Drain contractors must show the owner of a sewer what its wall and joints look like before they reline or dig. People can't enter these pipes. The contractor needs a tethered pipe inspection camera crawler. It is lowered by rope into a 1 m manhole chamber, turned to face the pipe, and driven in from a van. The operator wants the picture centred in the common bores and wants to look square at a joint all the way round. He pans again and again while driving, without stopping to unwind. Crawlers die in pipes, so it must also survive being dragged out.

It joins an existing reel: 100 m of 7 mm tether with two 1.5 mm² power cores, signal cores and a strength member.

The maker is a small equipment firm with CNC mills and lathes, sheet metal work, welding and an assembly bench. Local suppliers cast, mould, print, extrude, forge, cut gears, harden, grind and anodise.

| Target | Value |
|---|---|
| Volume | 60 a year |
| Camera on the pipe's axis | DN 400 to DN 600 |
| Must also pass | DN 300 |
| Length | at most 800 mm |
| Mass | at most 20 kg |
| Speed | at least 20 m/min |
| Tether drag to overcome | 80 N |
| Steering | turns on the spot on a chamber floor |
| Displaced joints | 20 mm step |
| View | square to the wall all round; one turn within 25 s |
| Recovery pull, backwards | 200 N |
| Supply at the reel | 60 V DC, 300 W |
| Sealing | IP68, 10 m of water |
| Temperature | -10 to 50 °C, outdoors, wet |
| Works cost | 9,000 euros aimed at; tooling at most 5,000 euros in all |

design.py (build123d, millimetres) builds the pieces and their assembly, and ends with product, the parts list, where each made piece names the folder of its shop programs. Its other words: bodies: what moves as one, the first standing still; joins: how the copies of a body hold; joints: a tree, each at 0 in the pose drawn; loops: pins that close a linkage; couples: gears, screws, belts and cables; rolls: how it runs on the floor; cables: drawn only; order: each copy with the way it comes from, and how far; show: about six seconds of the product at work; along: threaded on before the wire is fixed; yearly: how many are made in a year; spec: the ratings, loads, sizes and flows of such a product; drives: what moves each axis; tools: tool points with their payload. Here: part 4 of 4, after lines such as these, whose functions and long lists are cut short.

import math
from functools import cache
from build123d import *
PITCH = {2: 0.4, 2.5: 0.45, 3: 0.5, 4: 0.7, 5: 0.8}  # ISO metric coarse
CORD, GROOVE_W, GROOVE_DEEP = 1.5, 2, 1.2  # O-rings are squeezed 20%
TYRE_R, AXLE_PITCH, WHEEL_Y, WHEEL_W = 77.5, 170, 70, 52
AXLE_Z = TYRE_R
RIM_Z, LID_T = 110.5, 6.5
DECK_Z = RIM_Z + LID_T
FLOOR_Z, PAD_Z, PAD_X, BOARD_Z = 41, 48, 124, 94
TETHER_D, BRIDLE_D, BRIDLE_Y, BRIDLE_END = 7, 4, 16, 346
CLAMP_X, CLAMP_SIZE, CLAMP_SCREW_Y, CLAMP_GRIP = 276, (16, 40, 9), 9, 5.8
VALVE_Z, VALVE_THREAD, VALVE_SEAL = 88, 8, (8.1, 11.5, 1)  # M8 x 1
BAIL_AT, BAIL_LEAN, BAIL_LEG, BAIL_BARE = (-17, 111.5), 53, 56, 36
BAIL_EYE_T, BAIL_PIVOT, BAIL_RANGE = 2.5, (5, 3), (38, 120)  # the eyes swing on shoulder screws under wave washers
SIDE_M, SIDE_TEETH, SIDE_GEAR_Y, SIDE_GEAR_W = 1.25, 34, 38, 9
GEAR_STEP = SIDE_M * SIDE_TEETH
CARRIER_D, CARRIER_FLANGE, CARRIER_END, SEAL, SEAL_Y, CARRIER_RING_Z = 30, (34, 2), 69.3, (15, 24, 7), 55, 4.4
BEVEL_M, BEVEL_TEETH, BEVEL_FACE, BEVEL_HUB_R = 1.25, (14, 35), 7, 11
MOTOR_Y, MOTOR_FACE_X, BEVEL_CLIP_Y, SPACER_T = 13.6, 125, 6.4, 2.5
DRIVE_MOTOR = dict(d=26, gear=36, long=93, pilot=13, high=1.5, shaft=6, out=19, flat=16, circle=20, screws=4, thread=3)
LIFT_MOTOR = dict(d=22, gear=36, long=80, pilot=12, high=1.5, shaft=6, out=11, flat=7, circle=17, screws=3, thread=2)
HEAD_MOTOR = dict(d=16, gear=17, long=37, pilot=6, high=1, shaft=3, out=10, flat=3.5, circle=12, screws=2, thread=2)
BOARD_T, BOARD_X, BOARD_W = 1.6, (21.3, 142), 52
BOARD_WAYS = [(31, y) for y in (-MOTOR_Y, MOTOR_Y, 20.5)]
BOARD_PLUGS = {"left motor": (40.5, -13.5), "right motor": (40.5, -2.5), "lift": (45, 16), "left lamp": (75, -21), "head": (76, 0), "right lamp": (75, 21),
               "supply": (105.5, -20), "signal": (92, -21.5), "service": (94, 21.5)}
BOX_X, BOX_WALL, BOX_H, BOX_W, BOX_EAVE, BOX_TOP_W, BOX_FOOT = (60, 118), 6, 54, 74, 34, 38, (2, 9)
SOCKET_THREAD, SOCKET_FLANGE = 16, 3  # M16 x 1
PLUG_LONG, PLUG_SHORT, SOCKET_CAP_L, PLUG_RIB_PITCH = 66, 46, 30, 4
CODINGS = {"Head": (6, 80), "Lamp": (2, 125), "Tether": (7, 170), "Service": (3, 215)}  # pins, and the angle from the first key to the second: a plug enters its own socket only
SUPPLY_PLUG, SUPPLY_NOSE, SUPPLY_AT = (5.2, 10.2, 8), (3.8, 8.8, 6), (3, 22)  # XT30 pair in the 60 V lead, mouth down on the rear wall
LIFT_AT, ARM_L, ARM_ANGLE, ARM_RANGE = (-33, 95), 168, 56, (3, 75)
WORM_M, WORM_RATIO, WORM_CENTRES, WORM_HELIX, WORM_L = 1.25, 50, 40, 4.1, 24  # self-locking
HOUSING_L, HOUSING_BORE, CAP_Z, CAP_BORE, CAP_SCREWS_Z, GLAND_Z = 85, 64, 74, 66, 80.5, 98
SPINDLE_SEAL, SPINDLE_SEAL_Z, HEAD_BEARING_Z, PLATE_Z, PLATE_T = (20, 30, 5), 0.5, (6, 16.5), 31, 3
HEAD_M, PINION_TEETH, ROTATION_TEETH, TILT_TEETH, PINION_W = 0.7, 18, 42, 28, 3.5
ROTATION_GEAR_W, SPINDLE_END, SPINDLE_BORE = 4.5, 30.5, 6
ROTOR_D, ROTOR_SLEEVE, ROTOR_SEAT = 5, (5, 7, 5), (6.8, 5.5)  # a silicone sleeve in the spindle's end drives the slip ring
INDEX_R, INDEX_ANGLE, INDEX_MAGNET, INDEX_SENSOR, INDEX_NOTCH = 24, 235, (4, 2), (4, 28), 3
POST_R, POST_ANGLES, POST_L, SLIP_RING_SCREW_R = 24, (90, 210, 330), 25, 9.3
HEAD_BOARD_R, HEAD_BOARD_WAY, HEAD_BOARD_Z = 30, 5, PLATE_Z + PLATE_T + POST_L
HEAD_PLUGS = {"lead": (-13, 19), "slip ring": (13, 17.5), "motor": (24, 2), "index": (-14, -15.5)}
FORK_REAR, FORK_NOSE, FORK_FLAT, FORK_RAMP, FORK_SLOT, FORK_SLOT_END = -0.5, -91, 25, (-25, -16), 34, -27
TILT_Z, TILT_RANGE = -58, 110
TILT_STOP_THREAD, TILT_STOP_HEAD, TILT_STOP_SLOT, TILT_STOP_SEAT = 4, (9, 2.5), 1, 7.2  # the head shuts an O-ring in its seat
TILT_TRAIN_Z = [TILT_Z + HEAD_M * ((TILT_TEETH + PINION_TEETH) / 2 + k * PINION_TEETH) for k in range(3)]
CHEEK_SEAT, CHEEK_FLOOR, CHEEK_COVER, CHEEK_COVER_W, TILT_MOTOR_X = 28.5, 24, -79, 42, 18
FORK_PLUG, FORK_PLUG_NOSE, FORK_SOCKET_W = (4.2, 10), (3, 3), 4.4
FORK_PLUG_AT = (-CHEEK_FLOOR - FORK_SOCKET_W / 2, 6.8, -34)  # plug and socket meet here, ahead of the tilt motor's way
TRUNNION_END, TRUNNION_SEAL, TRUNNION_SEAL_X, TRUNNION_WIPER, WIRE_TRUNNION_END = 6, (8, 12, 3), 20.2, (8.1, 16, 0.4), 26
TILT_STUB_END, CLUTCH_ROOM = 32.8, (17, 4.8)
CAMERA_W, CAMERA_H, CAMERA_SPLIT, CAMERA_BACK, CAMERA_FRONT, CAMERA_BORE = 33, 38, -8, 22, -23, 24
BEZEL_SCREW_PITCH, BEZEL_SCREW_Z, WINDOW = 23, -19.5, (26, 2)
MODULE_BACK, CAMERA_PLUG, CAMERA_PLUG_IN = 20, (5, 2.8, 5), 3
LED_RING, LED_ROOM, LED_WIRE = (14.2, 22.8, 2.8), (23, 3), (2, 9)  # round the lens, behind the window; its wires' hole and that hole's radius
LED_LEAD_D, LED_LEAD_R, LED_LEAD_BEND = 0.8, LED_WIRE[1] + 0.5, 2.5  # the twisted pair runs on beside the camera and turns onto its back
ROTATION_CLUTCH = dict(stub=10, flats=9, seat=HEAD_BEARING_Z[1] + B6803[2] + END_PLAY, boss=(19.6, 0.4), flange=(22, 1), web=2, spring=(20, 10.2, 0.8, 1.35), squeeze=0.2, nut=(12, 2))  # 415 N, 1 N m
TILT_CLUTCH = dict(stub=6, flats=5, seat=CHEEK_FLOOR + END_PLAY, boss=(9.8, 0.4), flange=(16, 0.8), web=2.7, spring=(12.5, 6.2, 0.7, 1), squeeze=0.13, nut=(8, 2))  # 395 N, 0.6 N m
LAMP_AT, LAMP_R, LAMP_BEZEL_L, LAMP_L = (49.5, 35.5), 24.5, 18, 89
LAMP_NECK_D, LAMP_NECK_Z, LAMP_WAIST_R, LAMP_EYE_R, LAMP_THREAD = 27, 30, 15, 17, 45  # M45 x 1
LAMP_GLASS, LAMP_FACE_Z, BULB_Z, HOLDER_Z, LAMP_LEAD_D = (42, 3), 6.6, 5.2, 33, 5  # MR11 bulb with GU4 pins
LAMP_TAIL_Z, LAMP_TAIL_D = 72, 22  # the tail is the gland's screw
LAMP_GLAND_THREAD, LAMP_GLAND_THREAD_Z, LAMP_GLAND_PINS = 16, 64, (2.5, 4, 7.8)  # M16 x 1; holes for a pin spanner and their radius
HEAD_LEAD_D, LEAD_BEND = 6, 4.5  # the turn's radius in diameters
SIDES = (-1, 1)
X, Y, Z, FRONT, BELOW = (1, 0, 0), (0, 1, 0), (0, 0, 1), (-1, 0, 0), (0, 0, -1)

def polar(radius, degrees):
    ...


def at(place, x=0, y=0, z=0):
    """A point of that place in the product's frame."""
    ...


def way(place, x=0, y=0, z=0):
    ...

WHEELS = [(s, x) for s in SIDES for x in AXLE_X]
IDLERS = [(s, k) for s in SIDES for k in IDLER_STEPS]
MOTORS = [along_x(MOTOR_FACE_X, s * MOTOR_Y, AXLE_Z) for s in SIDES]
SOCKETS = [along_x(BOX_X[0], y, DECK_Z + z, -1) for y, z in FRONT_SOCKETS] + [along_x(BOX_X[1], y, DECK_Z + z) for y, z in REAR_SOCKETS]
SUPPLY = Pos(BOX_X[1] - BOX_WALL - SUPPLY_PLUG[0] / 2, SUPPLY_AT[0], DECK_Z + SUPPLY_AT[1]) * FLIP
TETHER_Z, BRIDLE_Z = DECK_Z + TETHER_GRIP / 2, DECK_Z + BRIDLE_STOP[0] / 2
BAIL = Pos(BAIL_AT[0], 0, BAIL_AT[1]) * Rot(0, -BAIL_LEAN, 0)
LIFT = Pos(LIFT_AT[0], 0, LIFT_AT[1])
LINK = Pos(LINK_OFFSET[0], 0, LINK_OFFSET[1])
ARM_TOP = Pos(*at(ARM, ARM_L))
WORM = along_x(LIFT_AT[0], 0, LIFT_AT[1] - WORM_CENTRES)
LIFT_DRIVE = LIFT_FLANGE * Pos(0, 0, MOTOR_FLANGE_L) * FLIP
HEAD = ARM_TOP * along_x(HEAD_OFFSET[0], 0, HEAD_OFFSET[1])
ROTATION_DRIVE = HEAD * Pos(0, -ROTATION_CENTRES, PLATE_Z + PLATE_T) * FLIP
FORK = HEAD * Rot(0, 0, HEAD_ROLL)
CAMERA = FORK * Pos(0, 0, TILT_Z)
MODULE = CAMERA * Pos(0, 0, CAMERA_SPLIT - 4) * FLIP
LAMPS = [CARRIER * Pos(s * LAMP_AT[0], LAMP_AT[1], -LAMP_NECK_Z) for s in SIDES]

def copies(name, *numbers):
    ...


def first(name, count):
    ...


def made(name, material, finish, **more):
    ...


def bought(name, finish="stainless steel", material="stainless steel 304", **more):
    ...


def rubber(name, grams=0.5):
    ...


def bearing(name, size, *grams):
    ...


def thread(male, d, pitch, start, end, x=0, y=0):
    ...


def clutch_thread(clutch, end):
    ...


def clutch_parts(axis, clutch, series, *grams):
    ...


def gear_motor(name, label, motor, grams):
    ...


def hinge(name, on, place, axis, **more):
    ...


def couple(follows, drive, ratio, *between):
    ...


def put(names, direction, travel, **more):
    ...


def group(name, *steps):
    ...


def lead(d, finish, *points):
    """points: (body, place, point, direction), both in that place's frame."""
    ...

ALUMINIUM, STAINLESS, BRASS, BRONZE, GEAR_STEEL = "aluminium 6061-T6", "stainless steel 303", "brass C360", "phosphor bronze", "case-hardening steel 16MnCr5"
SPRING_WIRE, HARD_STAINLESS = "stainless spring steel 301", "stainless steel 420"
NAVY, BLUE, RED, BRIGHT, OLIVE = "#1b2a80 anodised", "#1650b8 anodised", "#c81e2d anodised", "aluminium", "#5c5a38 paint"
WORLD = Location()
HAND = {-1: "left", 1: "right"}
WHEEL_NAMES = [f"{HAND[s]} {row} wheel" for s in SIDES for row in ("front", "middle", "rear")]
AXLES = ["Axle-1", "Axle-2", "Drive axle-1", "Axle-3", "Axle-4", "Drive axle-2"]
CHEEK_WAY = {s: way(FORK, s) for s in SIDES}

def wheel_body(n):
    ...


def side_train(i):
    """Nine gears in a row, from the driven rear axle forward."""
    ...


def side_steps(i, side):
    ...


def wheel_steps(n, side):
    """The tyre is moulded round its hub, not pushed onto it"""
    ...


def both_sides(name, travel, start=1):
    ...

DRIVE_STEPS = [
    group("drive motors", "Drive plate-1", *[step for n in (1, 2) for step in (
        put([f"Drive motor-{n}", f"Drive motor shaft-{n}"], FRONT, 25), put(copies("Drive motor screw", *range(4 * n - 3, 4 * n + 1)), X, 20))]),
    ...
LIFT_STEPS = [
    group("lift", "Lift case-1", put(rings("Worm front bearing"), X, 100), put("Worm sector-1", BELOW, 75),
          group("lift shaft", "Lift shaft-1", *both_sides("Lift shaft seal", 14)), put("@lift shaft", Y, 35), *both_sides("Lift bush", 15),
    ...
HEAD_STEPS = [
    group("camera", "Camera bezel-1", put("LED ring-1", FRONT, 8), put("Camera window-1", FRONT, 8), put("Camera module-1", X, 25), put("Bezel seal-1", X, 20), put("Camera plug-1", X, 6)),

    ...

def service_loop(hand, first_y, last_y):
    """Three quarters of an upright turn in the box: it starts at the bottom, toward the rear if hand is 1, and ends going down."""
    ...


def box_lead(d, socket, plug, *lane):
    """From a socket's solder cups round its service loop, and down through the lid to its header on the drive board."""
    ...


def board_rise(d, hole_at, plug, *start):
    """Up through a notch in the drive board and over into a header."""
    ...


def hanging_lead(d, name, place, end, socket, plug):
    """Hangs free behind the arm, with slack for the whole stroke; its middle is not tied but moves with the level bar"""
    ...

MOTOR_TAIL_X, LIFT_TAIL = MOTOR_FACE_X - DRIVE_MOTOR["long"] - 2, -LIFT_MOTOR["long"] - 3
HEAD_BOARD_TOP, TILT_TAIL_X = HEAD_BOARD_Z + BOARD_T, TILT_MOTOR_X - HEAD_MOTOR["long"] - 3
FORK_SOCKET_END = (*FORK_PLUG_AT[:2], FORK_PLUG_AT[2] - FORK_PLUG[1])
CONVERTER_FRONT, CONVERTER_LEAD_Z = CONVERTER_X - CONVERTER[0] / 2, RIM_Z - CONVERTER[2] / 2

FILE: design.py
# Supply rails. The console feeds the tether; the emergency stop on its reel cuts this supply and with it every drive.
#   60 V, 5 A: two cores of 1.5 mm2, the tether's plug and the supply plug in the box; after 100 m the converter under the lid still sees 48 V at full load.
#   36 V, 6 A: that converter, which limits its own current, 8 A fuse and drive board; the bridges of wheels and lift. It isolates, so no motor current returns by the video's screen.
#   12 V, 3 A: step-down converter on the drive board, behind a 2 A fuse. Resettable fuses feed each lamp (1.5 A), the head (0.75 A) and, in the head, camera and LED ring (0.35 A).
#   5 V, 0.1 A: a regulator on each board; controllers, their oscillators, RS-485 transceivers, encoders, index sensor, both pressure sensors and the head's leak probe.
#     The drive board's is fed from 36 V, so wheels and lift still bring the crawler home with a lead crushed.
# Left and right drive motor (2.4 A, limited to 2.9 A): the two bridges of U4, a DRV8962 of 0.1 ohm each, by a pair each through the board's notches; shorted, they brake.
#   The controller reads both currents and U4's fault pin. It cuts a side after 2 s at the limit (33 J, 4 K in the winding), and sums their squares to keep each winding under 125 C.
#   It lowers their voltage so that both together take at most 180 W, which keeps the reel under 5 A with lift and lights on.
# Lift motor (0.35 A, limited to 0.43 A) and its encoder: bridge U6 and the controller, by the six-core lead along the hold's floor; the worm is its brake.
# Lamps (2 x 0.85 A): switch Q1, the two lamp sockets and the hanging lamp leads.
# Head board: 12 V, RS-485 and the video return by the head socket and the hanging head lead.
# Rotation motor (0.06 A, stalled 0.1 A) and its encoder: head bridge U3, by its own lead. Tilt motor, the same, and its encoder: head bridge U4, through the slip ring and the fork's plug.
# Camera and LED ring: 12 V and composite video through the slip ring, the fork's plug and the hollow trunnion; the video leaves by the tether.
#   The ring's pair is soldered to the camera's 12 V terminals, and comes out with it and the bezel.
# Every other lead ends in a plug. At the start, and after a clutch has slipped, the encoders are zeroed: the rotation's on the index sensor (head board J4),
# the tilt's on its stop pin, and the lift's on the arm rest at a third of its current.
# A slipped lift is run to its stop and pressed down onto the rest by hand.
# Hull and head each have a fill valve and a pressure sensor. The head is pumped down and filled with dry nitrogen to 0.8 bar absolute, which presses its lips shut; a rise is a leak.
# The capped socket brings out the controller's programming pin behind a resistor and a clamp.
# The steel bridle, spliced to the tether's strength member, takes its pull.
# The tether is cut off behind the bridle; console and reel are left out
CABLES = [
    lead(TETHER_D, "black rubber", ("frame", SOCKETS[3], (0, 0, SOCKET_FLANGE + PLUG_LONG), Z), *[("frame", WORLD, (x, 0, TETHER_Z), X) for x in (CLAMP_X - 14, CLAMP_X + 12, BRIDLE_END)]),
    *[lead(BRIDLE_D, "black rubber", *[("frame", WORLD, (CLAMP_X + x, s * BRIDLE_Y, BRIDLE_Z), X) for x in (-18, 10)],
           ("frame", WORLD, (BRIDLE_END, s * TETHER_D / 2, TETHER_Z), (1, -0.2 * s, 0))) for s in SIDES],
    box_lead(3, 0, "head", 1, 6), box_lead(2.5, 1, "left lamp", -23.5, -28), box_lead(2.5, 2, "right lamp", 23.5, 28), box_lead(2, 3, "signal", -18.5, -12), box_lead(2, 4, "service", 18.5, 12),
    lead(3, "red plastic", ("frame", SOCKETS[3], (0, 0, -BOX_WALL), BELOW), ("frame", WORLD, (105, -14, DECK_Z + 28), (0, 0.6, 0.8)), ("frame", WORLD, (106, -5, DECK_Z + 42), (0.2, 0.9, 0.3)),
         ("frame", SUPPLY, (0, 0, -SUPPLY_PLUG[2] - 4), Z)),
    lead(3, "red plastic", ("frame", SUPPLY, (0, 0, SUPPLY_PLUG[2]), Z), *service_loop(-1, -3, -8), *[("frame", WORLD, (x, -13.5, CONVERTER_LEAD_Z), X) for x in (BOX_X[1], CONVERTER_FRONT)]),
    lead(2.5, "red plastic", *[("frame", WORLD, *point) for point in (
        ((CONVERTER_FRONT, -16.5, CONVERTER_LEAD_Z), FRONT), ((113, BOARD_PLUGS["supply"][1], RIM_Z - 2), FRONT),
        ((*BOARD_PLUGS["supply"], BOARD_Z + BOARD_T + 5), BELOW), ((*BOARD_PLUGS["supply"], BOARD_Z + BOARD_T), BELOW))]),
    *[board_rise(2, BOARD_WAYS[i], f"{HAND[s]} motor", ("frame", WORLD, (MOTOR_TAIL_X, s * MOTOR_Y, AXLE_Z + DRIVE_MOTOR["d"] / 8), Z)) for i, s in enumerate(SIDES)],
    board_rise(2, BOARD_WAYS[2], "lift", ("frame", LIFT_DRIVE, (0, 0, LIFT_TAIL), BELOW), ("frame", WORLD, (116, 10, 54), Y), ("frame", WORLD, (104, 20.5, 52), FRONT),
               ("frame", WORLD, (42, 20.5, 52), FRONT), ("frame", WORLD, (MOTOR_TAIL_X, 20.5, 64), Z)),
    hanging_lead(HEAD_LEAD_D, "head", HEAD, GLAND_Z + 22, 0, PLUG_LONG), *[hanging_lead(LAMP_LEAD_D, f"{HAND[s]} lamp", LAMPS[i], LAMP_L, 1 + i, PLUG_SHORT) for i, s in enumerate(SIDES)],
    *[lead(LAMP_LEAD_D, "black rubber", ("head mount", lamp, (0, 0, LAMP_L), BELOW), ("head mount", lamp, (0, 0, HOLDER_Z + 9), BELOW)) for lamp in LAMPS],
    lead(HEAD_LEAD_D, "black rubber", ("head mount", HEAD, (0, 0, GLAND_Z + 22), BELOW), ("head mount", HEAD, (0, 0, CAP_Z + 8), BELOW)),
    lead(2, "grey plastic", ("head mount", HEAD, (0, 0, CAP_Z + 8), BELOW), ("head mount", HEAD, (0, 0, CAP_Z + 4), BELOW), ("head mount", HEAD, (-6.5, 9.5, CAP_Z - 4), (-0.55, 0.8, -0.1)),
         ("head mount", HEAD, (*HEAD_PLUGS["lead"], HEAD_BOARD_TOP), BELOW)),
    lead(1.6, "grey plastic", ("head mount", HEAD, (0, 0, PLATE_Z + PLATE_T + 20), Z), ("head mount", HEAD, (0, 0, HEAD_BOARD_TOP + 1), Z), ("head mount", HEAD, (6.5, 8.8, CAP_Z - 4), (0.6, 0.8, 0)),
         ("head mount", HEAD, (*HEAD_PLUGS["slip ring"], HEAD_BOARD_TOP), BELOW)),
    lead(1.2, "red plastic", ("head mount", ROTATION_DRIVE, (2, 0, -HEAD_MOTOR["long"] - 1.5), X), ("head mount", HEAD, (19, -12, CAP_Z - 2.5), (0.5, 0.85, 0)), ("head mount", HEAD, (*HEAD_PLUGS["motor"], HEAD_BOARD_TOP), BELOW)),
    lead(1.2, "grey plastic", *[("head mount", HEAD, (*polar(r, INDEX_ANGLE), z), Z) for r, z in ((INDEX_R, PLATE_Z), (INDEX_R, PLATE_Z + PLATE_T), (HEAD_BOARD_R + 1, HEAD_BOARD_Z - 4), (HEAD_BOARD_R + 1, HEAD_BOARD_TOP + 4))],
         ("head mount", HEAD, (*HEAD_PLUGS["index"], HEAD_BOARD_TOP + 4), BELOW), ("head mount", HEAD, (*HEAD_PLUGS["index"], HEAD_BOARD_TOP), BELOW)),
    lead(1.6, "red plastic", *[("rotation", FORK, *point) for point in (
        ((0, 0, SPINDLE_END - ROTOR_SLEEVE[2]), BELOW), ((0, 0, -2), BELOW), ((-5, 0, -6.9), FRONT), ((-21, 0, -6.9), FRONT), ((*FORK_PLUG_AT[:2], FORK_PLUG_AT[2] + FORK_PLUG[1]), BELOW))]),
    lead(1, "red plastic", *[("rotation", FORK, *point) for point in (
        (FORK_SOCKET_END, BELOW), ((-CHEEK_SEAT + 0.8, 2, FORK_SOCKET_END[2] - 4), (0, -1, 0)), ((-CHEEK_SEAT + 0.8, -2, FORK_SOCKET_END[2]), Z),
        ((FORK_PLUG_AT[0], -2, TILT_TRAIN_Z[2] - 6), Z), ((TILT_TAIL_X, 0, TILT_TRAIN_Z[2]), X))]),
    lead(1, "red plastic", ("rotation", FORK, FORK_SOCKET_END, BELOW), ("rotation", FORK, (-CHEEK_SEAT + 1, 5, TILT_Z + 8), (-0.3, -0.3, -1)), ("rotation", FORK, (-CHEEK_SEAT - 2, 1, TILT_Z + 2), (0, -0.5, -1)),
         *[("tilt", CAMERA, *point) for point in (((-WIRE_TRUNNION_END, 0, 0), X), ((-13, 0, 0), X), ((-10.5, 0, 3), Z), ((-10.5, 0, 8), Z))],
         *[("tilt", CAMERA, (*polar(9, a), 13), (*polar(1, a + 90), 0)) for a in (225, 315, 45, 135)],  # a spare turn, so that the bezel draws out far enough to unplug it
         ("tilt", MODULE, (0, 0, CAMERA_PLUG_IN - MODULE_BACK - CAMERA_PLUG[2]), Z)),
    lead(LED_LEAD_D, "red plastic", ("tilt", CAMERA, (0, -LED_LEAD_R, CAMERA_FRONT + WINDOW[1] + 0.5 + LED_ROOM[1]), Z), *[("tilt", MODULE, *point) for point in (
        ((0, LED_LEAD_R, -MODULE_BACK), BELOW), ((0, LED_LEAD_R - LED_LEAD_BEND, -MODULE_BACK - LED_LEAD_BEND), (0, -1, 0)), ((0, LED_LEAD_R - 2 * LED_LEAD_BEND, -MODULE_BACK), Z))]),
]

product = {
    "name": "Six-wheel sewer pipe inspection camera crawler robot",
    "yearly": 60,
    "pieces": {
        **made("Body", ALUMINIUM, NAVY), **made("Gear cover", ALUMINIUM, NAVY), **made("Deck lid", ALUMINIUM, NAVY), **made("Junction box", ALUMINIUM, NAVY), **made("Tether clamp", ALUMINIUM, NAVY),
        **made("Seal carrier", ALUMINIUM, NAVY), **made("Axle", HARD_STAINLESS, "stainless steel"), **made("Drive axle", HARD_STAINLESS, "stainless steel"),
        **made("Axle gear", GEAR_STEEL, "steel"), **made("Idler", GEAR_STEEL, "steel"), **made("Bevel spacer", STAINLESS, "stainless steel"),
        **made("Motor bracket", ALUMINIUM, BRIGHT), **made("Drive plate", ALUMINIUM, BRIGHT), **made("Drive board", "FR4", "green plastic"),
        **made("Hub", ALUMINIUM, NAVY), **made("Tyre", "rubber NR", "black rubber"), **made("Wheel cap", ALUMINIUM, BRIGHT),
        **made("Front loop", SPRING_WIRE, "stainless steel"), **made("Rear loop", SPRING_WIRE, "stainless steel"),
        **made("Lift case", ALUMINIUM, NAVY), **made("Sump plate", ALUMINIUM, NAVY), **made("Worm", "alloy steel 42CrMo4", "steel"), **made("Worm sector", BRONZE, "bronze"),
        **made("Lift shaft", HARD_STAINLESS, "stainless steel"), **made("Lift bush", BRONZE, "bronze"), **made("Lift motor flange", ALUMINIUM, BRIGHT),
        **made("Lift collar", BRONZE, "bronze"), **made("Lift bar", ALUMINIUM, BLUE), **made("Level bar", ALUMINIUM, BLUE), **made("Arm rest", ALUMINIUM, NAVY), **made("Head bracket", ALUMINIUM, NAVY),
        **made("Rear housing", ALUMINIUM, RED), **made("End cap", ALUMINIUM, RED), **made("Motor plate", ALUMINIUM, BRIGHT), **made("Head board", "FR4", "green plastic"),
        **made("Rotation gear", BRASS, "brass"), **made("Head pinion", STAINLESS, "stainless steel"), **made("Tilt idler", BRASS, "brass"),
        **made("Fork", ALUMINIUM, RED, threads=[clutch_thread(ROTATION_CLUTCH, SPINDLE_END)]), **made("Seal sleeve", HARD_STAINLESS, "stainless steel"), **made("Cheek cover", ALUMINIUM, RED),
        **made("Gear trunnion", HARD_STAINLESS, "stainless steel", threads=[clutch_thread(TILT_CLUTCH, TILT_STUB_END)]), **made("Wire trunnion", HARD_STAINLESS, "stainless steel"),
        **made("Tilt gear", STAINLESS, "stainless steel"), **made("Rotation clutch washer", BRONZE, "bronze"), **made("Tilt clutch washer", BRONZE, "bronze"),
        **made("Tilt stop pin", STAINLESS, "stainless steel", threads=[thread(True, TILT_STOP_THREAD, PITCH[TILT_STOP_THREAD], FORK_SLOT / 2 - CHEEK_FLOOR, -GROOVE_DEEP)]),
        **made("Camera shell", ALUMINIUM, RED), **made("Camera bezel", ALUMINIUM, BRIGHT), **made("Lamp carrier", ALUMINIUM, NAVY),
        **made("Lamp barrel", ALUMINIUM, NAVY, threads=[thread(True, LAMP_THREAD, 1, LAMP_FACE_Z, LAMP_BEZEL_L - 2), thread(False, LAMP_GLAND_THREAD, 1, LAMP_TAIL_Z, LAMP_GLAND_THREAD_Z - 1.5)]),
        **made("Lamp gland", ALUMINIUM, BLUE, threads=[thread(True, LAMP_GLAND_THREAD, 1, LAMP_GLAND_THREAD_Z, LAMP_TAIL_Z - 2)]),
        **made("Lamp bezel", ALUMINIUM, BRIGHT, threads=[thread(False, LAMP_THREAD, 1, LAMP_BEZEL_L, 7)]),
        **gear_motor("Drive motor", "planetary gear motor 26 mm, 36 V, 75 W, 8750 rpm, 66:1, 130 rpm, 3.5 N m, with suppression capacitors", DRIVE_MOTOR, 300),
        **gear_motor("Lift motor", "planetary gear motor 22 mm, 36 V, 15 W, 10600 rpm, 200:1, 53 rpm, 1 N m, encoder, with suppression capacitors", LIFT_MOTOR, 150),
        **gear_motor("Rotation motor", "gear motor 16 mm, 12 V, 1670:1, 8 rpm, 0.3 N m, encoder", HEAD_MOTOR, 30),
        **gear_motor("Tilt motor", "gear motor 16 mm, 12 V, 1670:1, 8 rpm, 0.3 N m, encoder", HEAD_MOTOR, 30),
        "Bevel pinion": bought("stock bevel pinion shaft module 1.25, 14 teeth, hardened, journals 12 and 10 and D bore 6 finished by its maker", "steel", GEAR_STEEL, grams=19),
        "Bevel wheel": bought("stock bevel wheel module 1.25, 35 teeth, hardened, hub 22 x 20, bore 12 with keyway", "steel", GEAR_STEEL, grams=71),
        **bearing("Axle bearing", "BEARING 6901", 8, 3), **bearing("Carrier bearing", "BEARING 6802", 5, 2), **bearing("Pinion bearing", "BEARING 6901", 8, 3), **bearing("Pinion tail bearing", "BEARING 6800", 4, 1.5),
        **bearing("Worm rear bearing", "BEARING 6901", 8, 3), **bearing("Worm front bearing", "BEARING 608", 9, 3),
        **bearing("Spindle bearing", "BEARING 6803", 5, 2), **bearing("Trunnion bearing", "ball bearing MR148, 8 x 14 x 3.5", 1.3, 0.6),
        **clutch_parts("Rotation", ROTATION_CLUTCH, "B", 1.5, 0.8), **clutch_parts("Tilt", TILT_CLUTCH, "A", 0.5, 0.5),
        "Idler bush": bought("sintered bronze bush 8 x 12 x 10", "bronze", "sintered bronze", grams=4.2),
        **{name: bought("wrapped composite bush 6 x 8 x 5", "bronze", "bronze strip with PTFE lining", grams=0.8) for name in ("Level bar bush", "Bracket bush")},
        **{name: bought(f"parallel key DIN6885 A 4 x 4 x {length}, steel C45", "steel", "steel C45", grams=grams) for name, length, grams in (("Gear key", 8, 0.9), ("Bevel key", 20, 2.4))},
        "Hub key": bought("parallel key DIN6885 A 3 x 3 x 16, stainless", grams=1.1),
        "Bevel circlip": bought("shaft circlip DIN 471 12 x 1, groove 11.5 x 1.1", "blackened steel", "spring steel", grams=0.5, flexible=True),
        "Lift circlip": bought("shaft circlip DIN 471 12 x 1, groove 11.5 x 1.1, stainless", material=SPRING_WIRE, grams=0.5, flexible=True),
        "Collar spring": bought("conical spring washer DIN 6796 M5, 5.3 x 11 x 1.2, stainless", material=SPRING_WIRE, grams=0.7),
        "Trunnion circlip": bought("shaft circlip DIN 471 8 x 0.8, groove 7.6 x 0.9", "blackened steel", "spring steel", grams=0.2, flexible=True),
        "Flange pin": bought("hardened dowel pin ISO 8734 2 x 5", "steel", "bearing steel 100Cr6", grams=0.1),
        **{name: bought("ISO2338 3x8") for name in ("Tilt idler pin", "Drive plate dowel")},
        "Idler pin": bought("hardened dowel pin 8 g6 x 20, ground to Ra 0.4", "steel", "bearing steel 100Cr6", grams=7.8), "Collar pin": bought("ISO2338 6x12"),
        **{name: bought(f"ISO4762 {size}") for size, names in {
            "M2x5": ("Cheek screw", "Slip ring screw"), "M2x10": ("Lift motor screw",), "M2x16": ("Bezel screw",), "M2.5x16": ("Converter screw",),
            "M3x6": ("Board screw", "Head board screw", "Retaining screw"), "M3x10": ("Drive plate screw",),
            "M4x12": ("Cover screw", "Lid screw", "Tether clamp screw"), "M4x16": ("Box screw", "Lift case screw", "Rest screw"), "M4x30": ("Head clamp screw",),
            "M5x16": ("Wheel screw",), "M5x20": ("Collar screw",)}.items() for name in names},
        **{name: bought(f"ISO10642 {size}") for name, size in (("Rotation motor screw", "M2x6"), ("Tilt motor screw", "M2x10"), ("End cap screw", "M2.5x8"), ("Sump screw", "M3x8"), ("Drive motor screw", "M3x8"))},
        "Loop set screw": bought("dog-point set screw ISO 4028 M4 x 10, stainless", grams=0.7, threads=[thread(True, 4, 0.7, 0, -8)]),
        "Loop clamp screw": bought("ISO4026 M4x8"), "Carrier set screw": bought("ISO4026 M4x8"), "Lamp set screw": bought("ISO4026 M3x4"),
        "Retaining washer": bought("large washer ISO 7093 M3, 3.2 x 9 x 0.8", grams=0.3), "Bail washer": bought("DIN137 M5"),
        **{name: bought("shoulder screw 6 x 6, M5, low head, stainless, with thread lock", grams=3.4, threads=[thread(True, 5, 0.8, 0, -5.5)]) for name in ("Foot pivot screw", "Head pivot screw")},
        "Bail screw": bought("shoulder screw 5 x 3, M4, low head, stainless, with thread lock", grams=2.6, threads=[thread(True, 4, 0.7, 0, -7)]),
        **{name: bought(f"shoulder screw 5 x {length}, M4, low head, stainless, with thread lock", grams=grams, threads=[thread(True, 4, 0.7, 0, -7)])
           for name, length, grams in (("Bracket screw", 40, 8.2), ("Bracket foot screw", 8, 3.3))},
        "Board post": bought("male-female hexagon standoff M3 x 25 + 8, brass", "brass", BRASS, grams=5, threads=[thread(True, 3, 0.5, 0, -8), thread(False, 3, 0.5, POST_L, POST_L - 6)]),
        **{name: rubber(f"rotary shaft seal {' x '.join(map(str, size))}, pressure type AS-P, 3 bar, nbr, stainless spring", grams) for name, size, grams in (("Axle seal", SEAL, 4), ("Spindle seal", SPINDLE_SEAL, 4))},
        "Trunnion seal": rubber("rotary shaft seal 8 x 12 x 3, pressure type, 3 bar, nbr", 0.4), "Trunnion wiper": bought("PTFE washer 8.1 x 16 x 0.4", "white plastic", "PTFE", grams=0.1),
        "Rest pad": bought("buffer pad 10 x 36 x 3, polyurethane 95 Shore A", "black rubber", "TPU", grams=1.3),
        **{name: rubber("O-ring of 1.5 cord, spliced, NBR", grams) for name, grams in (("Gear cover seal", 2), ("Lid seal", 1), ("Box seal", 0.5), ("Sump seal", 0.4), ("Cheek seal", 0.3))},
        **{name: rubber(f"ORING {bore}x1.5", 0.2) for name, bore in (
            ("Carrier seal", 27), ("Lift case seal", 27), ("Lift shaft seal", 9.5), ("End cap seal", 63.5), ("Bezel seal", 21.5), ("Tilt stop seal", TILT_STOP_THREAD))},
        "Lamp gasket": bought("flat sealing ring 36 x 42 x 2, silicone", "grey rubber", "silicone", grams=0.8), "Lamp lead seal": rubber("cable sealing bush 5 x 12 x 10, NBR", 1),
        **{f"{port} socket": bought(f"sealed circular panel socket, M16 x 1, {pins} pins, 13 A, keys {angle} degrees apart", OLIVE, BRASS, grams=18,
                                    threads=[thread(True, SOCKET_THREAD, 1, 0, -BOX_WALL), thread(True, SOCKET_THREAD, 1, SOCKET_FLANGE, SOCKET_FLANGE + 9)]) for port, (pins, angle) in CODINGS.items()},
        **{f"{port} plug": bought(f"sealed circular cable plug, M16 x 1, {CODINGS[port][0]} pins, 13 A, keys {CODINGS[port][1]} degrees apart, {shell} back shell", OLIVE, "aluminium", grams=grams,
                                  threads=[thread(False, SOCKET_THREAD, 1, 0, 9)]) for port, shell, grams in (("Head", "long", 45), ("Tether", "long", 45), ("Lamp", "short", 32))},
        **{f"Supply {half}": bought(f"power connector XT30, polarised, 2 poles, 15 A, {half}", "yellow plastic", "PA6", grams=1) for half in ("socket", "plug")},
        "Service cap": bought("sealing cap for circular socket M16 x 1", OLIVE, "aluminium", grams=18, threads=[thread(False, SOCKET_THREAD, 1, 0, 9)]),
        "Fill valve": bought("nitrogen fill valve M8 x 1 with sealing cap", "brass", BRASS, grams=13, threads=[thread(True, VALVE_THREAD, 1, 0, -9)]),
        "Valve seal": bought("sealing ring DIN 7603 A 8 x 11.5 x 1, aluminium", BRIGHT, "aluminium", grams=0.1),
        "Head gland": bought("GLAND M12", RED, "aluminium"),
        "Bail rope": bought("lifting sling, stainless wire rope 3 mm with swaged eyes and PVC sleeve", grams=18),
        "Bail sleeve": bought("lifting sling, stainless wire rope 3 mm with swaged eyes and PVC sleeve", "#f2d21b plastic", "PVC", grams=13),
        "Bridle stop": bought("swaged stop for wire rope 4 mm, stainless", grams=2.6),
        "Tow ring": bought("welded round ring 3 x 11, stainless", grams=2.4),
        "Wire sleeve": bought("protective cable sleeve 2 x 3.2, silicone", "grey rubber", "silicone", grams=0.1),
        "Rotor sleeve": bought("silicone tube 5 x 7, 5 long", "grey rubber", "silicone", grams=0.1),
        **{f"Fork {half}": bought(f"nano circular {half}, keyed, {size} mm, 11 pins, 1 A", "black plastic", "PC", grams=0.4) for half, size in (("plug", FORK_PLUG[0]), ("socket", FORK_SOCKET_W))},
        "Camera plug": bought("crimp housing JST SH, polarised, 3 ways, 1 A", "white plastic", "PBT-GF30", grams=0.1),
        "Index magnet": bought("MAGNET 4x2"), "Index sensor": bought("Hall switch 4 x 28, 5 V, open collector, with lead", grams=2),
        "Converter": bought("isolated DC/DC converter, quarter brick, 36 to 75 V in, 36 V 300 W out, fused inlet, with leads", "black plastic", "aluminium", grams=70),
        "LED ring": bought("camera LED ring 23 mm, 12 white LEDs, 12 V 1.2 W", "black plastic", "FR4", grams=1.2),
        "Slip ring": bought("capsule slip ring 12.4 mm, 12 ways, 2 A, gold contacts", "black plastic", "PC", grams=8),
        "Slip ring rotor": bought("capsule slip ring 12.4 mm, 12 ways, 2 A, gold contacts", "black plastic", "PC", grams=1),
        "Camera module": bought("colour CCD camera module 12 V 1.2 W, composite video, wide lens 2.8 mm f/4, sharp from 60 mm on", "black plastic", "aluminium", grams=16, threads=[thread(True, 14, 0.5, 0, 8)]),
        "Camera window": bought("toughened glass window 26 x 2", "clear", "glass", grams=2.7), "Lamp glass": bought("borosilicate lamp glass 42 x 3", "clear", "glass", grams=9),
        "Halogen bulb": bought("halogen reflector lamp MR11 GU4, 12 V 10 W", "chrome", "glass", grams=12), "Bulb holder": bought("ceramic lamp holder GU4, 17 mm", "white ceramic", "ceramic", grams=5),
    },
    "bodies": {
        "frame": ["Body-1"],
        **{name: wheel_body(n) for n, name in enumerate(WHEEL_NAMES, 1)},
        **{f"idler {n}": [f"Idler-{n}", f"Idler bush-{n}"] for n in range(1, len(IDLERS) + 1)},
        **{f"{HAND[s]} pinion": [f"{name}-{n}" for name in ("Drive motor shaft", "Bevel pinion", "Pinion bearing inner", "Pinion tail bearing inner")] for n, s in enumerate(SIDES, 1)},
        "bail": ["Bail rope-1", "Bail sleeve-1"],
        "worm": ["Worm-1", "Lift motor shaft-1", "Worm front bearing inner-1", "Worm rear bearing inner-1"],
        "lift": ["Lift shaft-1", "Worm sector-1", *first("Collar spring", 4),
                 *[c for name in ("Lift shaft seal", "Lift bar", "Lift collar", "Collar pin", "Collar screw", "Lift circlip", "Head pivot screw") for c in first(name, 2)]],
        "level bar": ["Level bar-1", *first("Level bar bush", 2), *copies("Head pivot screw", 3, 4)],
        "head mount": [
            *[f"{name}-1" for name in ("Head bracket", "Head clamp screw", "Rear housing", "Spindle seal", "Index sensor", "Motor plate", "Rotation motor", "Slip ring", "Head board",
                                       "End cap", "End cap seal", "Head gland", "Lamp carrier", "Carrier set screw")],
            *[c for name in ("Spindle bearing outer", "Rotation motor screw", "Slip ring screw", "Lamp set screw", "Lamp barrel", "Lamp bezel", "Lamp glass", "Lamp gasket",
                             "Halogen bulb", "Bulb holder", "Lamp lead seal", "Lamp gland") for c in first(name, 2)],
            *first("Board post", 3), *first("Head board screw", 3), *first("End cap screw", 3), *first("Bracket bush", 4), "Valve seal-2", "Fill valve-2"],
        "rotation pinion": ["Rotation motor shaft-1", "Head pinion-1"],
        "rotation": [*[f"{name}-1" for name in ("Fork", "Seal sleeve", "Index magnet", "Rotation gear", "Rotation clutch spring", "Rotation clutch nut", "Slip ring rotor", "Rotor sleeve",
                                                "Fork plug", "Fork socket", "Tilt motor", "Tilt stop pin", "Tilt stop seal")],
                     *[c for name in ("Spindle bearing inner", "Rotation clutch washer", "Tilt motor screw", "Tilt idler pin", "Trunnion bearing outer", "Trunnion seal", "Cheek seal", "Cheek cover")
                       for c in first(name, 2)], *first("Cheek screw", 12)],
        "tilt pinion": ["Tilt motor shaft-1", "Head pinion-2"], "tilt idler 1": ["Tilt idler-1"], "tilt idler 2": ["Tilt idler-2"],
        "tilt": [*[f"{name}-1" for name in ("Camera shell", "Gear trunnion", "Tilt gear", "Tilt clutch spring", "Tilt clutch nut", "Wire trunnion", "Trunnion circlip", "Wire sleeve",
                                            "Camera bezel", "Bezel seal", "Camera window", "LED ring", "Camera module", "Camera plug")],
                 *[c for name in ("Trunnion bearing inner", "Trunnion wiper", "Tilt clutch washer") for c in first(name, 2)], *first("Bezel screw", 4)],
    },
    # Every screw, set screw, clutch nut and the camera's focusing thread is set with thread lock; gear rooms, clutches and the room between two seals are packed with grease.
    # Bought dowels, bushes and shaft seals are drawn at their nominal size; in a hole of that size, their catalogue oversize gives the press
    "joins": [
        *[join for n in range(1, 7) for join in (
            [f"Tyre-{n}", f"Hub-{n}", "overmould"], [f"Seal carrier-{n}", f"Gear cover-{(n + 2) // 3}", "press"],
            *[[f"{name}-{n}", AXLES[n - 1], "press"] for name in ("Axle gear", "Axle bearing inner", "Carrier bearing inner")],
            *[[c, f"Seal carrier-{n}", "press"] for c in copies("Axle seal", 2 * n - 1, 2 * n)])],
        *[join for n in range(1, len(IDLERS) + 1) for join in ([f"Idler pin-{n}", "Body-1", "press"], [f"Idler bush-{n}", f"Idler-{n}", "press"])],
        *[join for n in (1, 2) for join in (
            [f"Lift collar-{n}", "Lift shaft-1", "clamp"], [f"Collar pin-{n}", f"Lift collar-{n}", "press"],
            [f"Lift bush-{n}", "Lift case-1", "press"], [f"Level bar bush-{n}", "Level bar-1", "press"], [f"Tilt idler pin-{n}", "Fork-1", "press"],
            [f"Spindle bearing outer-{n}", "Rear housing-1", "press"], [f"Trunnion seal-{n}", "Fork-1", "press"], [f"Drive plate dowel-{n}", "Motor bracket-1", "press"],
            [f"Pinion bearing inner-{n}", f"Bevel pinion-{n}", "press"], [f"Pinion tail bearing inner-{n}", f"Bevel pinion-{n}", "press"])],
        *[[c, "Head bracket-1", "press"] for c in first("Bracket bush", 4)],
        ["Worm front bearing outer-1", "Lift case-1", "press"], ["Worm rear bearing outer-1", "Lift case-1", "press"], ["Flange pin-1", "Lift motor flange-1", "press"],
        ["Head pinion-1", "Rotation motor shaft-1", "glue"],  # retaining compound; the flat carries the torque. The tilt's pinion is shut in by the cheek cover.
        ["Supply socket-1", "Junction box-1", "glue"], ["Supply plug-1", "Supply socket-1", "press"], ["Camera plug-1", "Camera module-1", "press"],
        ["Fork socket-1", "Fork-1", "glue"], ["Fork plug-1", "Fork socket-1", "press"],
        ["Spindle seal-1", "Rear housing-1", "press"], ["Seal sleeve-1", "Fork-1", "glue"], ["Index magnet-1", "Fork-1", "glue"],  # the magnet is potted flush
        ["Rotor sleeve-1", "Fork-1", "press"], ["Slip ring rotor-1", "Rotor sleeve-1", "press"],
        ["Gear trunnion-1", "Camera shell-1", "press"], ["Wire trunnion-1", "Camera shell-1", "press"], ["Wire sleeve-1", "Wire trunnion-1", "press"],
        ["Camera window-1", "Camera bezel-1", "glue"], ["LED ring-1", "Camera bezel-1", "glue"], ["Rest pad-1", "Arm rest-1", "glue"],
        ["Head bracket-1", "Rear housing-1", "clamp"], ["Tow ring-1", "Rear loop-1", "linked"],
    ],
    "joints": [
        *[hinge(name, "frame", [x, s * WHEEL_Y, AXLE_Z], Y) for name, (s, x) in zip(WHEEL_NAMES, WHEELS)],
        *[hinge(f"idler {n}", "frame", [k * GEAR_STEP, s * SIDE_GEAR_Y, AXLE_Z], Y) for n, (s, k) in enumerate(IDLERS, 1)],
        *[hinge(f"{HAND[s]} pinion", "frame", at(m), X) for s, m in zip(SIDES, MOTORS)],
        hinge("bail", "frame", at(BAIL), Y, range=[BAIL_LEAN - a for a in BAIL_RANGE[::-1]], holds_by=["Bail washer-1", "Bail rope-1"]),
        hinge("lift", "frame", at(LIFT), Y, range=[a - ARM_ANGLE for a in ARM_RANGE]), hinge("worm", "frame", at(WORM), X),
        hinge("level bar", "frame", at(LIFT * LINK), Y), hinge("head mount", "lift", at(ARM_TOP), Y),
        hinge("rotation", "head mount", at(HEAD), X), hinge("rotation pinion", "head mount", at(ROTATION_DRIVE), X),
        hinge("tilt", "rotation", at(CAMERA), CHEEK_WAY[1], range=[-TILT_RANGE, TILT_RANGE]),
        *[hinge(name, "rotation", at(FORK, CHEEK_FLOOR, 0, z), CHEEK_WAY[1]) for name, z in zip(("tilt idler 1", "tilt idler 2", "tilt pinion"), TILT_TRAIN_Z)],
    ],
    "loops": [{"between": ["level bar", "head mount"], "at": at(ARM_TOP * LINK), "axis": Y}],
    "couples": [
        *side_train(0)[::-1], *side_train(1)[::-1],
        *[couple(f"{HAND[s]} pinion", f"{HAND[s]} rear wheel", s * BEVEL_TEETH[1] / BEVEL_TEETH[0], f"Bevel pinion-{n}", f"Bevel wheel-{n}") for n, s in enumerate(SIDES, 1)],
        couple("worm", "lift", WORM_RATIO, "Worm-1", "Worm sector-1"),
        couple("rotation pinion", "rotation", -ROTATION_TEETH / PINION_TEETH, "Head pinion-1", "Rotation gear-1"),
        couple("tilt idler 1", "tilt", -TILT_TEETH / PINION_TEETH, "Tilt idler-1", "Tilt gear-1"), couple("tilt idler 2", "tilt idler 1", -1, "Tilt idler-2", "Tilt idler-1"),
        couple("tilt pinion", "tilt idler 2", -1, "Head pinion-2", "Tilt idler-2"),
    ],

    # Torques at the joint, after the gears' losses; the peaks are the bridges' current limits and the head motors' stall.
    # The clutches slip just above these peaks, so that a knock puts no more than 0.43 N m on a head gearhead, and 670 N on the worm's thread and bearings.
    "drives": [
        *[{"joint": f"{HAND[s]} rear wheel", "by": [f"Drive motor-{n}", f"Drive motor shaft-{n}"], "rated": 8, "peak": 9.5, "speed": 310} for n, s in enumerate(SIDES, 1)],
        {"joint": "lift", "by": ["Lift motor-1", "Lift motor shaft-1"], "rated": 15, "peak": 18, "speed": 6.4},
        {"joint": "rotation", "by": ["Rotation motor-1", "Rotation motor shaft-1"], "rated": 0.65, "peak": 0.9, "speed": 20},
        {"joint": "tilt", "by": ["Tilt motor-1", "Tilt motor shaft-1"], "rated": 0.4, "peak": 0.55, "speed": 30},
    ],
    "rolls": {"along": FRONT, "wheels": [[name, f"Tyre-{n}"] for n, name in enumerate(WHEEL_NAMES, 1)]},
    "tools": [{"on": "Camera window-1", "at": at(CAMERA, z=CAMERA_FRONT + 0.5), "payload_kg": 0}],
    "cables": CABLES,
    "order": [
        {"put": ["Body-1"]}, *LIFT_STEPS, *DRIVE_STEPS,
        *[{"put": [f"Bevel wheel-{n}"], "path": [[8, 0, 0], [0, 0, 65]]} for n, s in enumerate(SIDES, 1)], *side_steps(0, -1), *side_steps(1, 1),
        put("Drive board-1", Z, 30), put(first("Board screw", 4), Z, 25), put("Valve seal-1", X, 5), put("Fill valve-1", X, 14), put("Lid seal-1", Z, 10),
        group("lid", "Deck lid-1", put("Converter-1", BELOW, 5), put(first("Converter screw", 4), BELOW, 20)), put("@lid", Z, 30), put(first("Lid screw", 5), Z, 15),
        group("junction box", "Junction box-1", put(["Head socket-1", *first("Lamp socket", 2)], FRONT, 12), put(["Tether socket-1", "Service socket-1"], X, 12), put("Box seal-1", BELOW, 5),
              put("Supply socket-1", BELOW, 40), put("Supply plug-1", BELOW, 35)),
        put("@junction box", Z, 70), put(first("Box screw", 4), Z, 25),  # the leads are plugged in through the lid's window while the box is held over it
        *HEAD_STEPS,
        put(["Head plug-1", *first("Lamp plug", 2)], FRONT, 12), put(["Tether plug-1", "Service cap-1"], X, 14), put(first("Bridle stop", 2), Z, 15),
        put("Tether clamp-1", Z, 15), put(first("Tether clamp screw", 2), Z, 15),
        put("Front loop-1", FRONT, 20), group("rear loop", "Rear loop-1", {"put": ["Tow ring-1"], "along": "Rear loop-1"}), put("@rear loop", X, 20),
        put(first("Loop set screw", 4), Z, 25), put(first("Loop clamp screw", 4), Z, 25),
        put(["Bail rope-1", "Bail sleeve-1"], way(BAIL, 1), 40), *both_sides("Bail washer", 5), *both_sides("Bail screw", 14),
        *[step for n, (s, x) in enumerate(WHEELS, 1) for step in wheel_steps(n, s)],
    ],
    "show": [
        {"light": True, "seconds": 0.3},
        {"move": {"roll": 250, "lift": -45, "rotation": -45}, "seconds": 1.6},
        {"move": {"roll": 400, "lift": 10}, "seconds": 1.4},
        {"move": {"tilt": 90}, "seconds": 0.8},
        {"move": {"rotation": 315}, "seconds": 2, "steady": True},
        {"move": {"tilt": 0, "lift": 0, "rotation": 360}, "seconds": 0.8},
    ],
    "spec": {"grams": 18000, "volts": 60, "watts": 300, "ip": 68, "use": "outdoor, wet", "celsius": [-10, 50]},
}
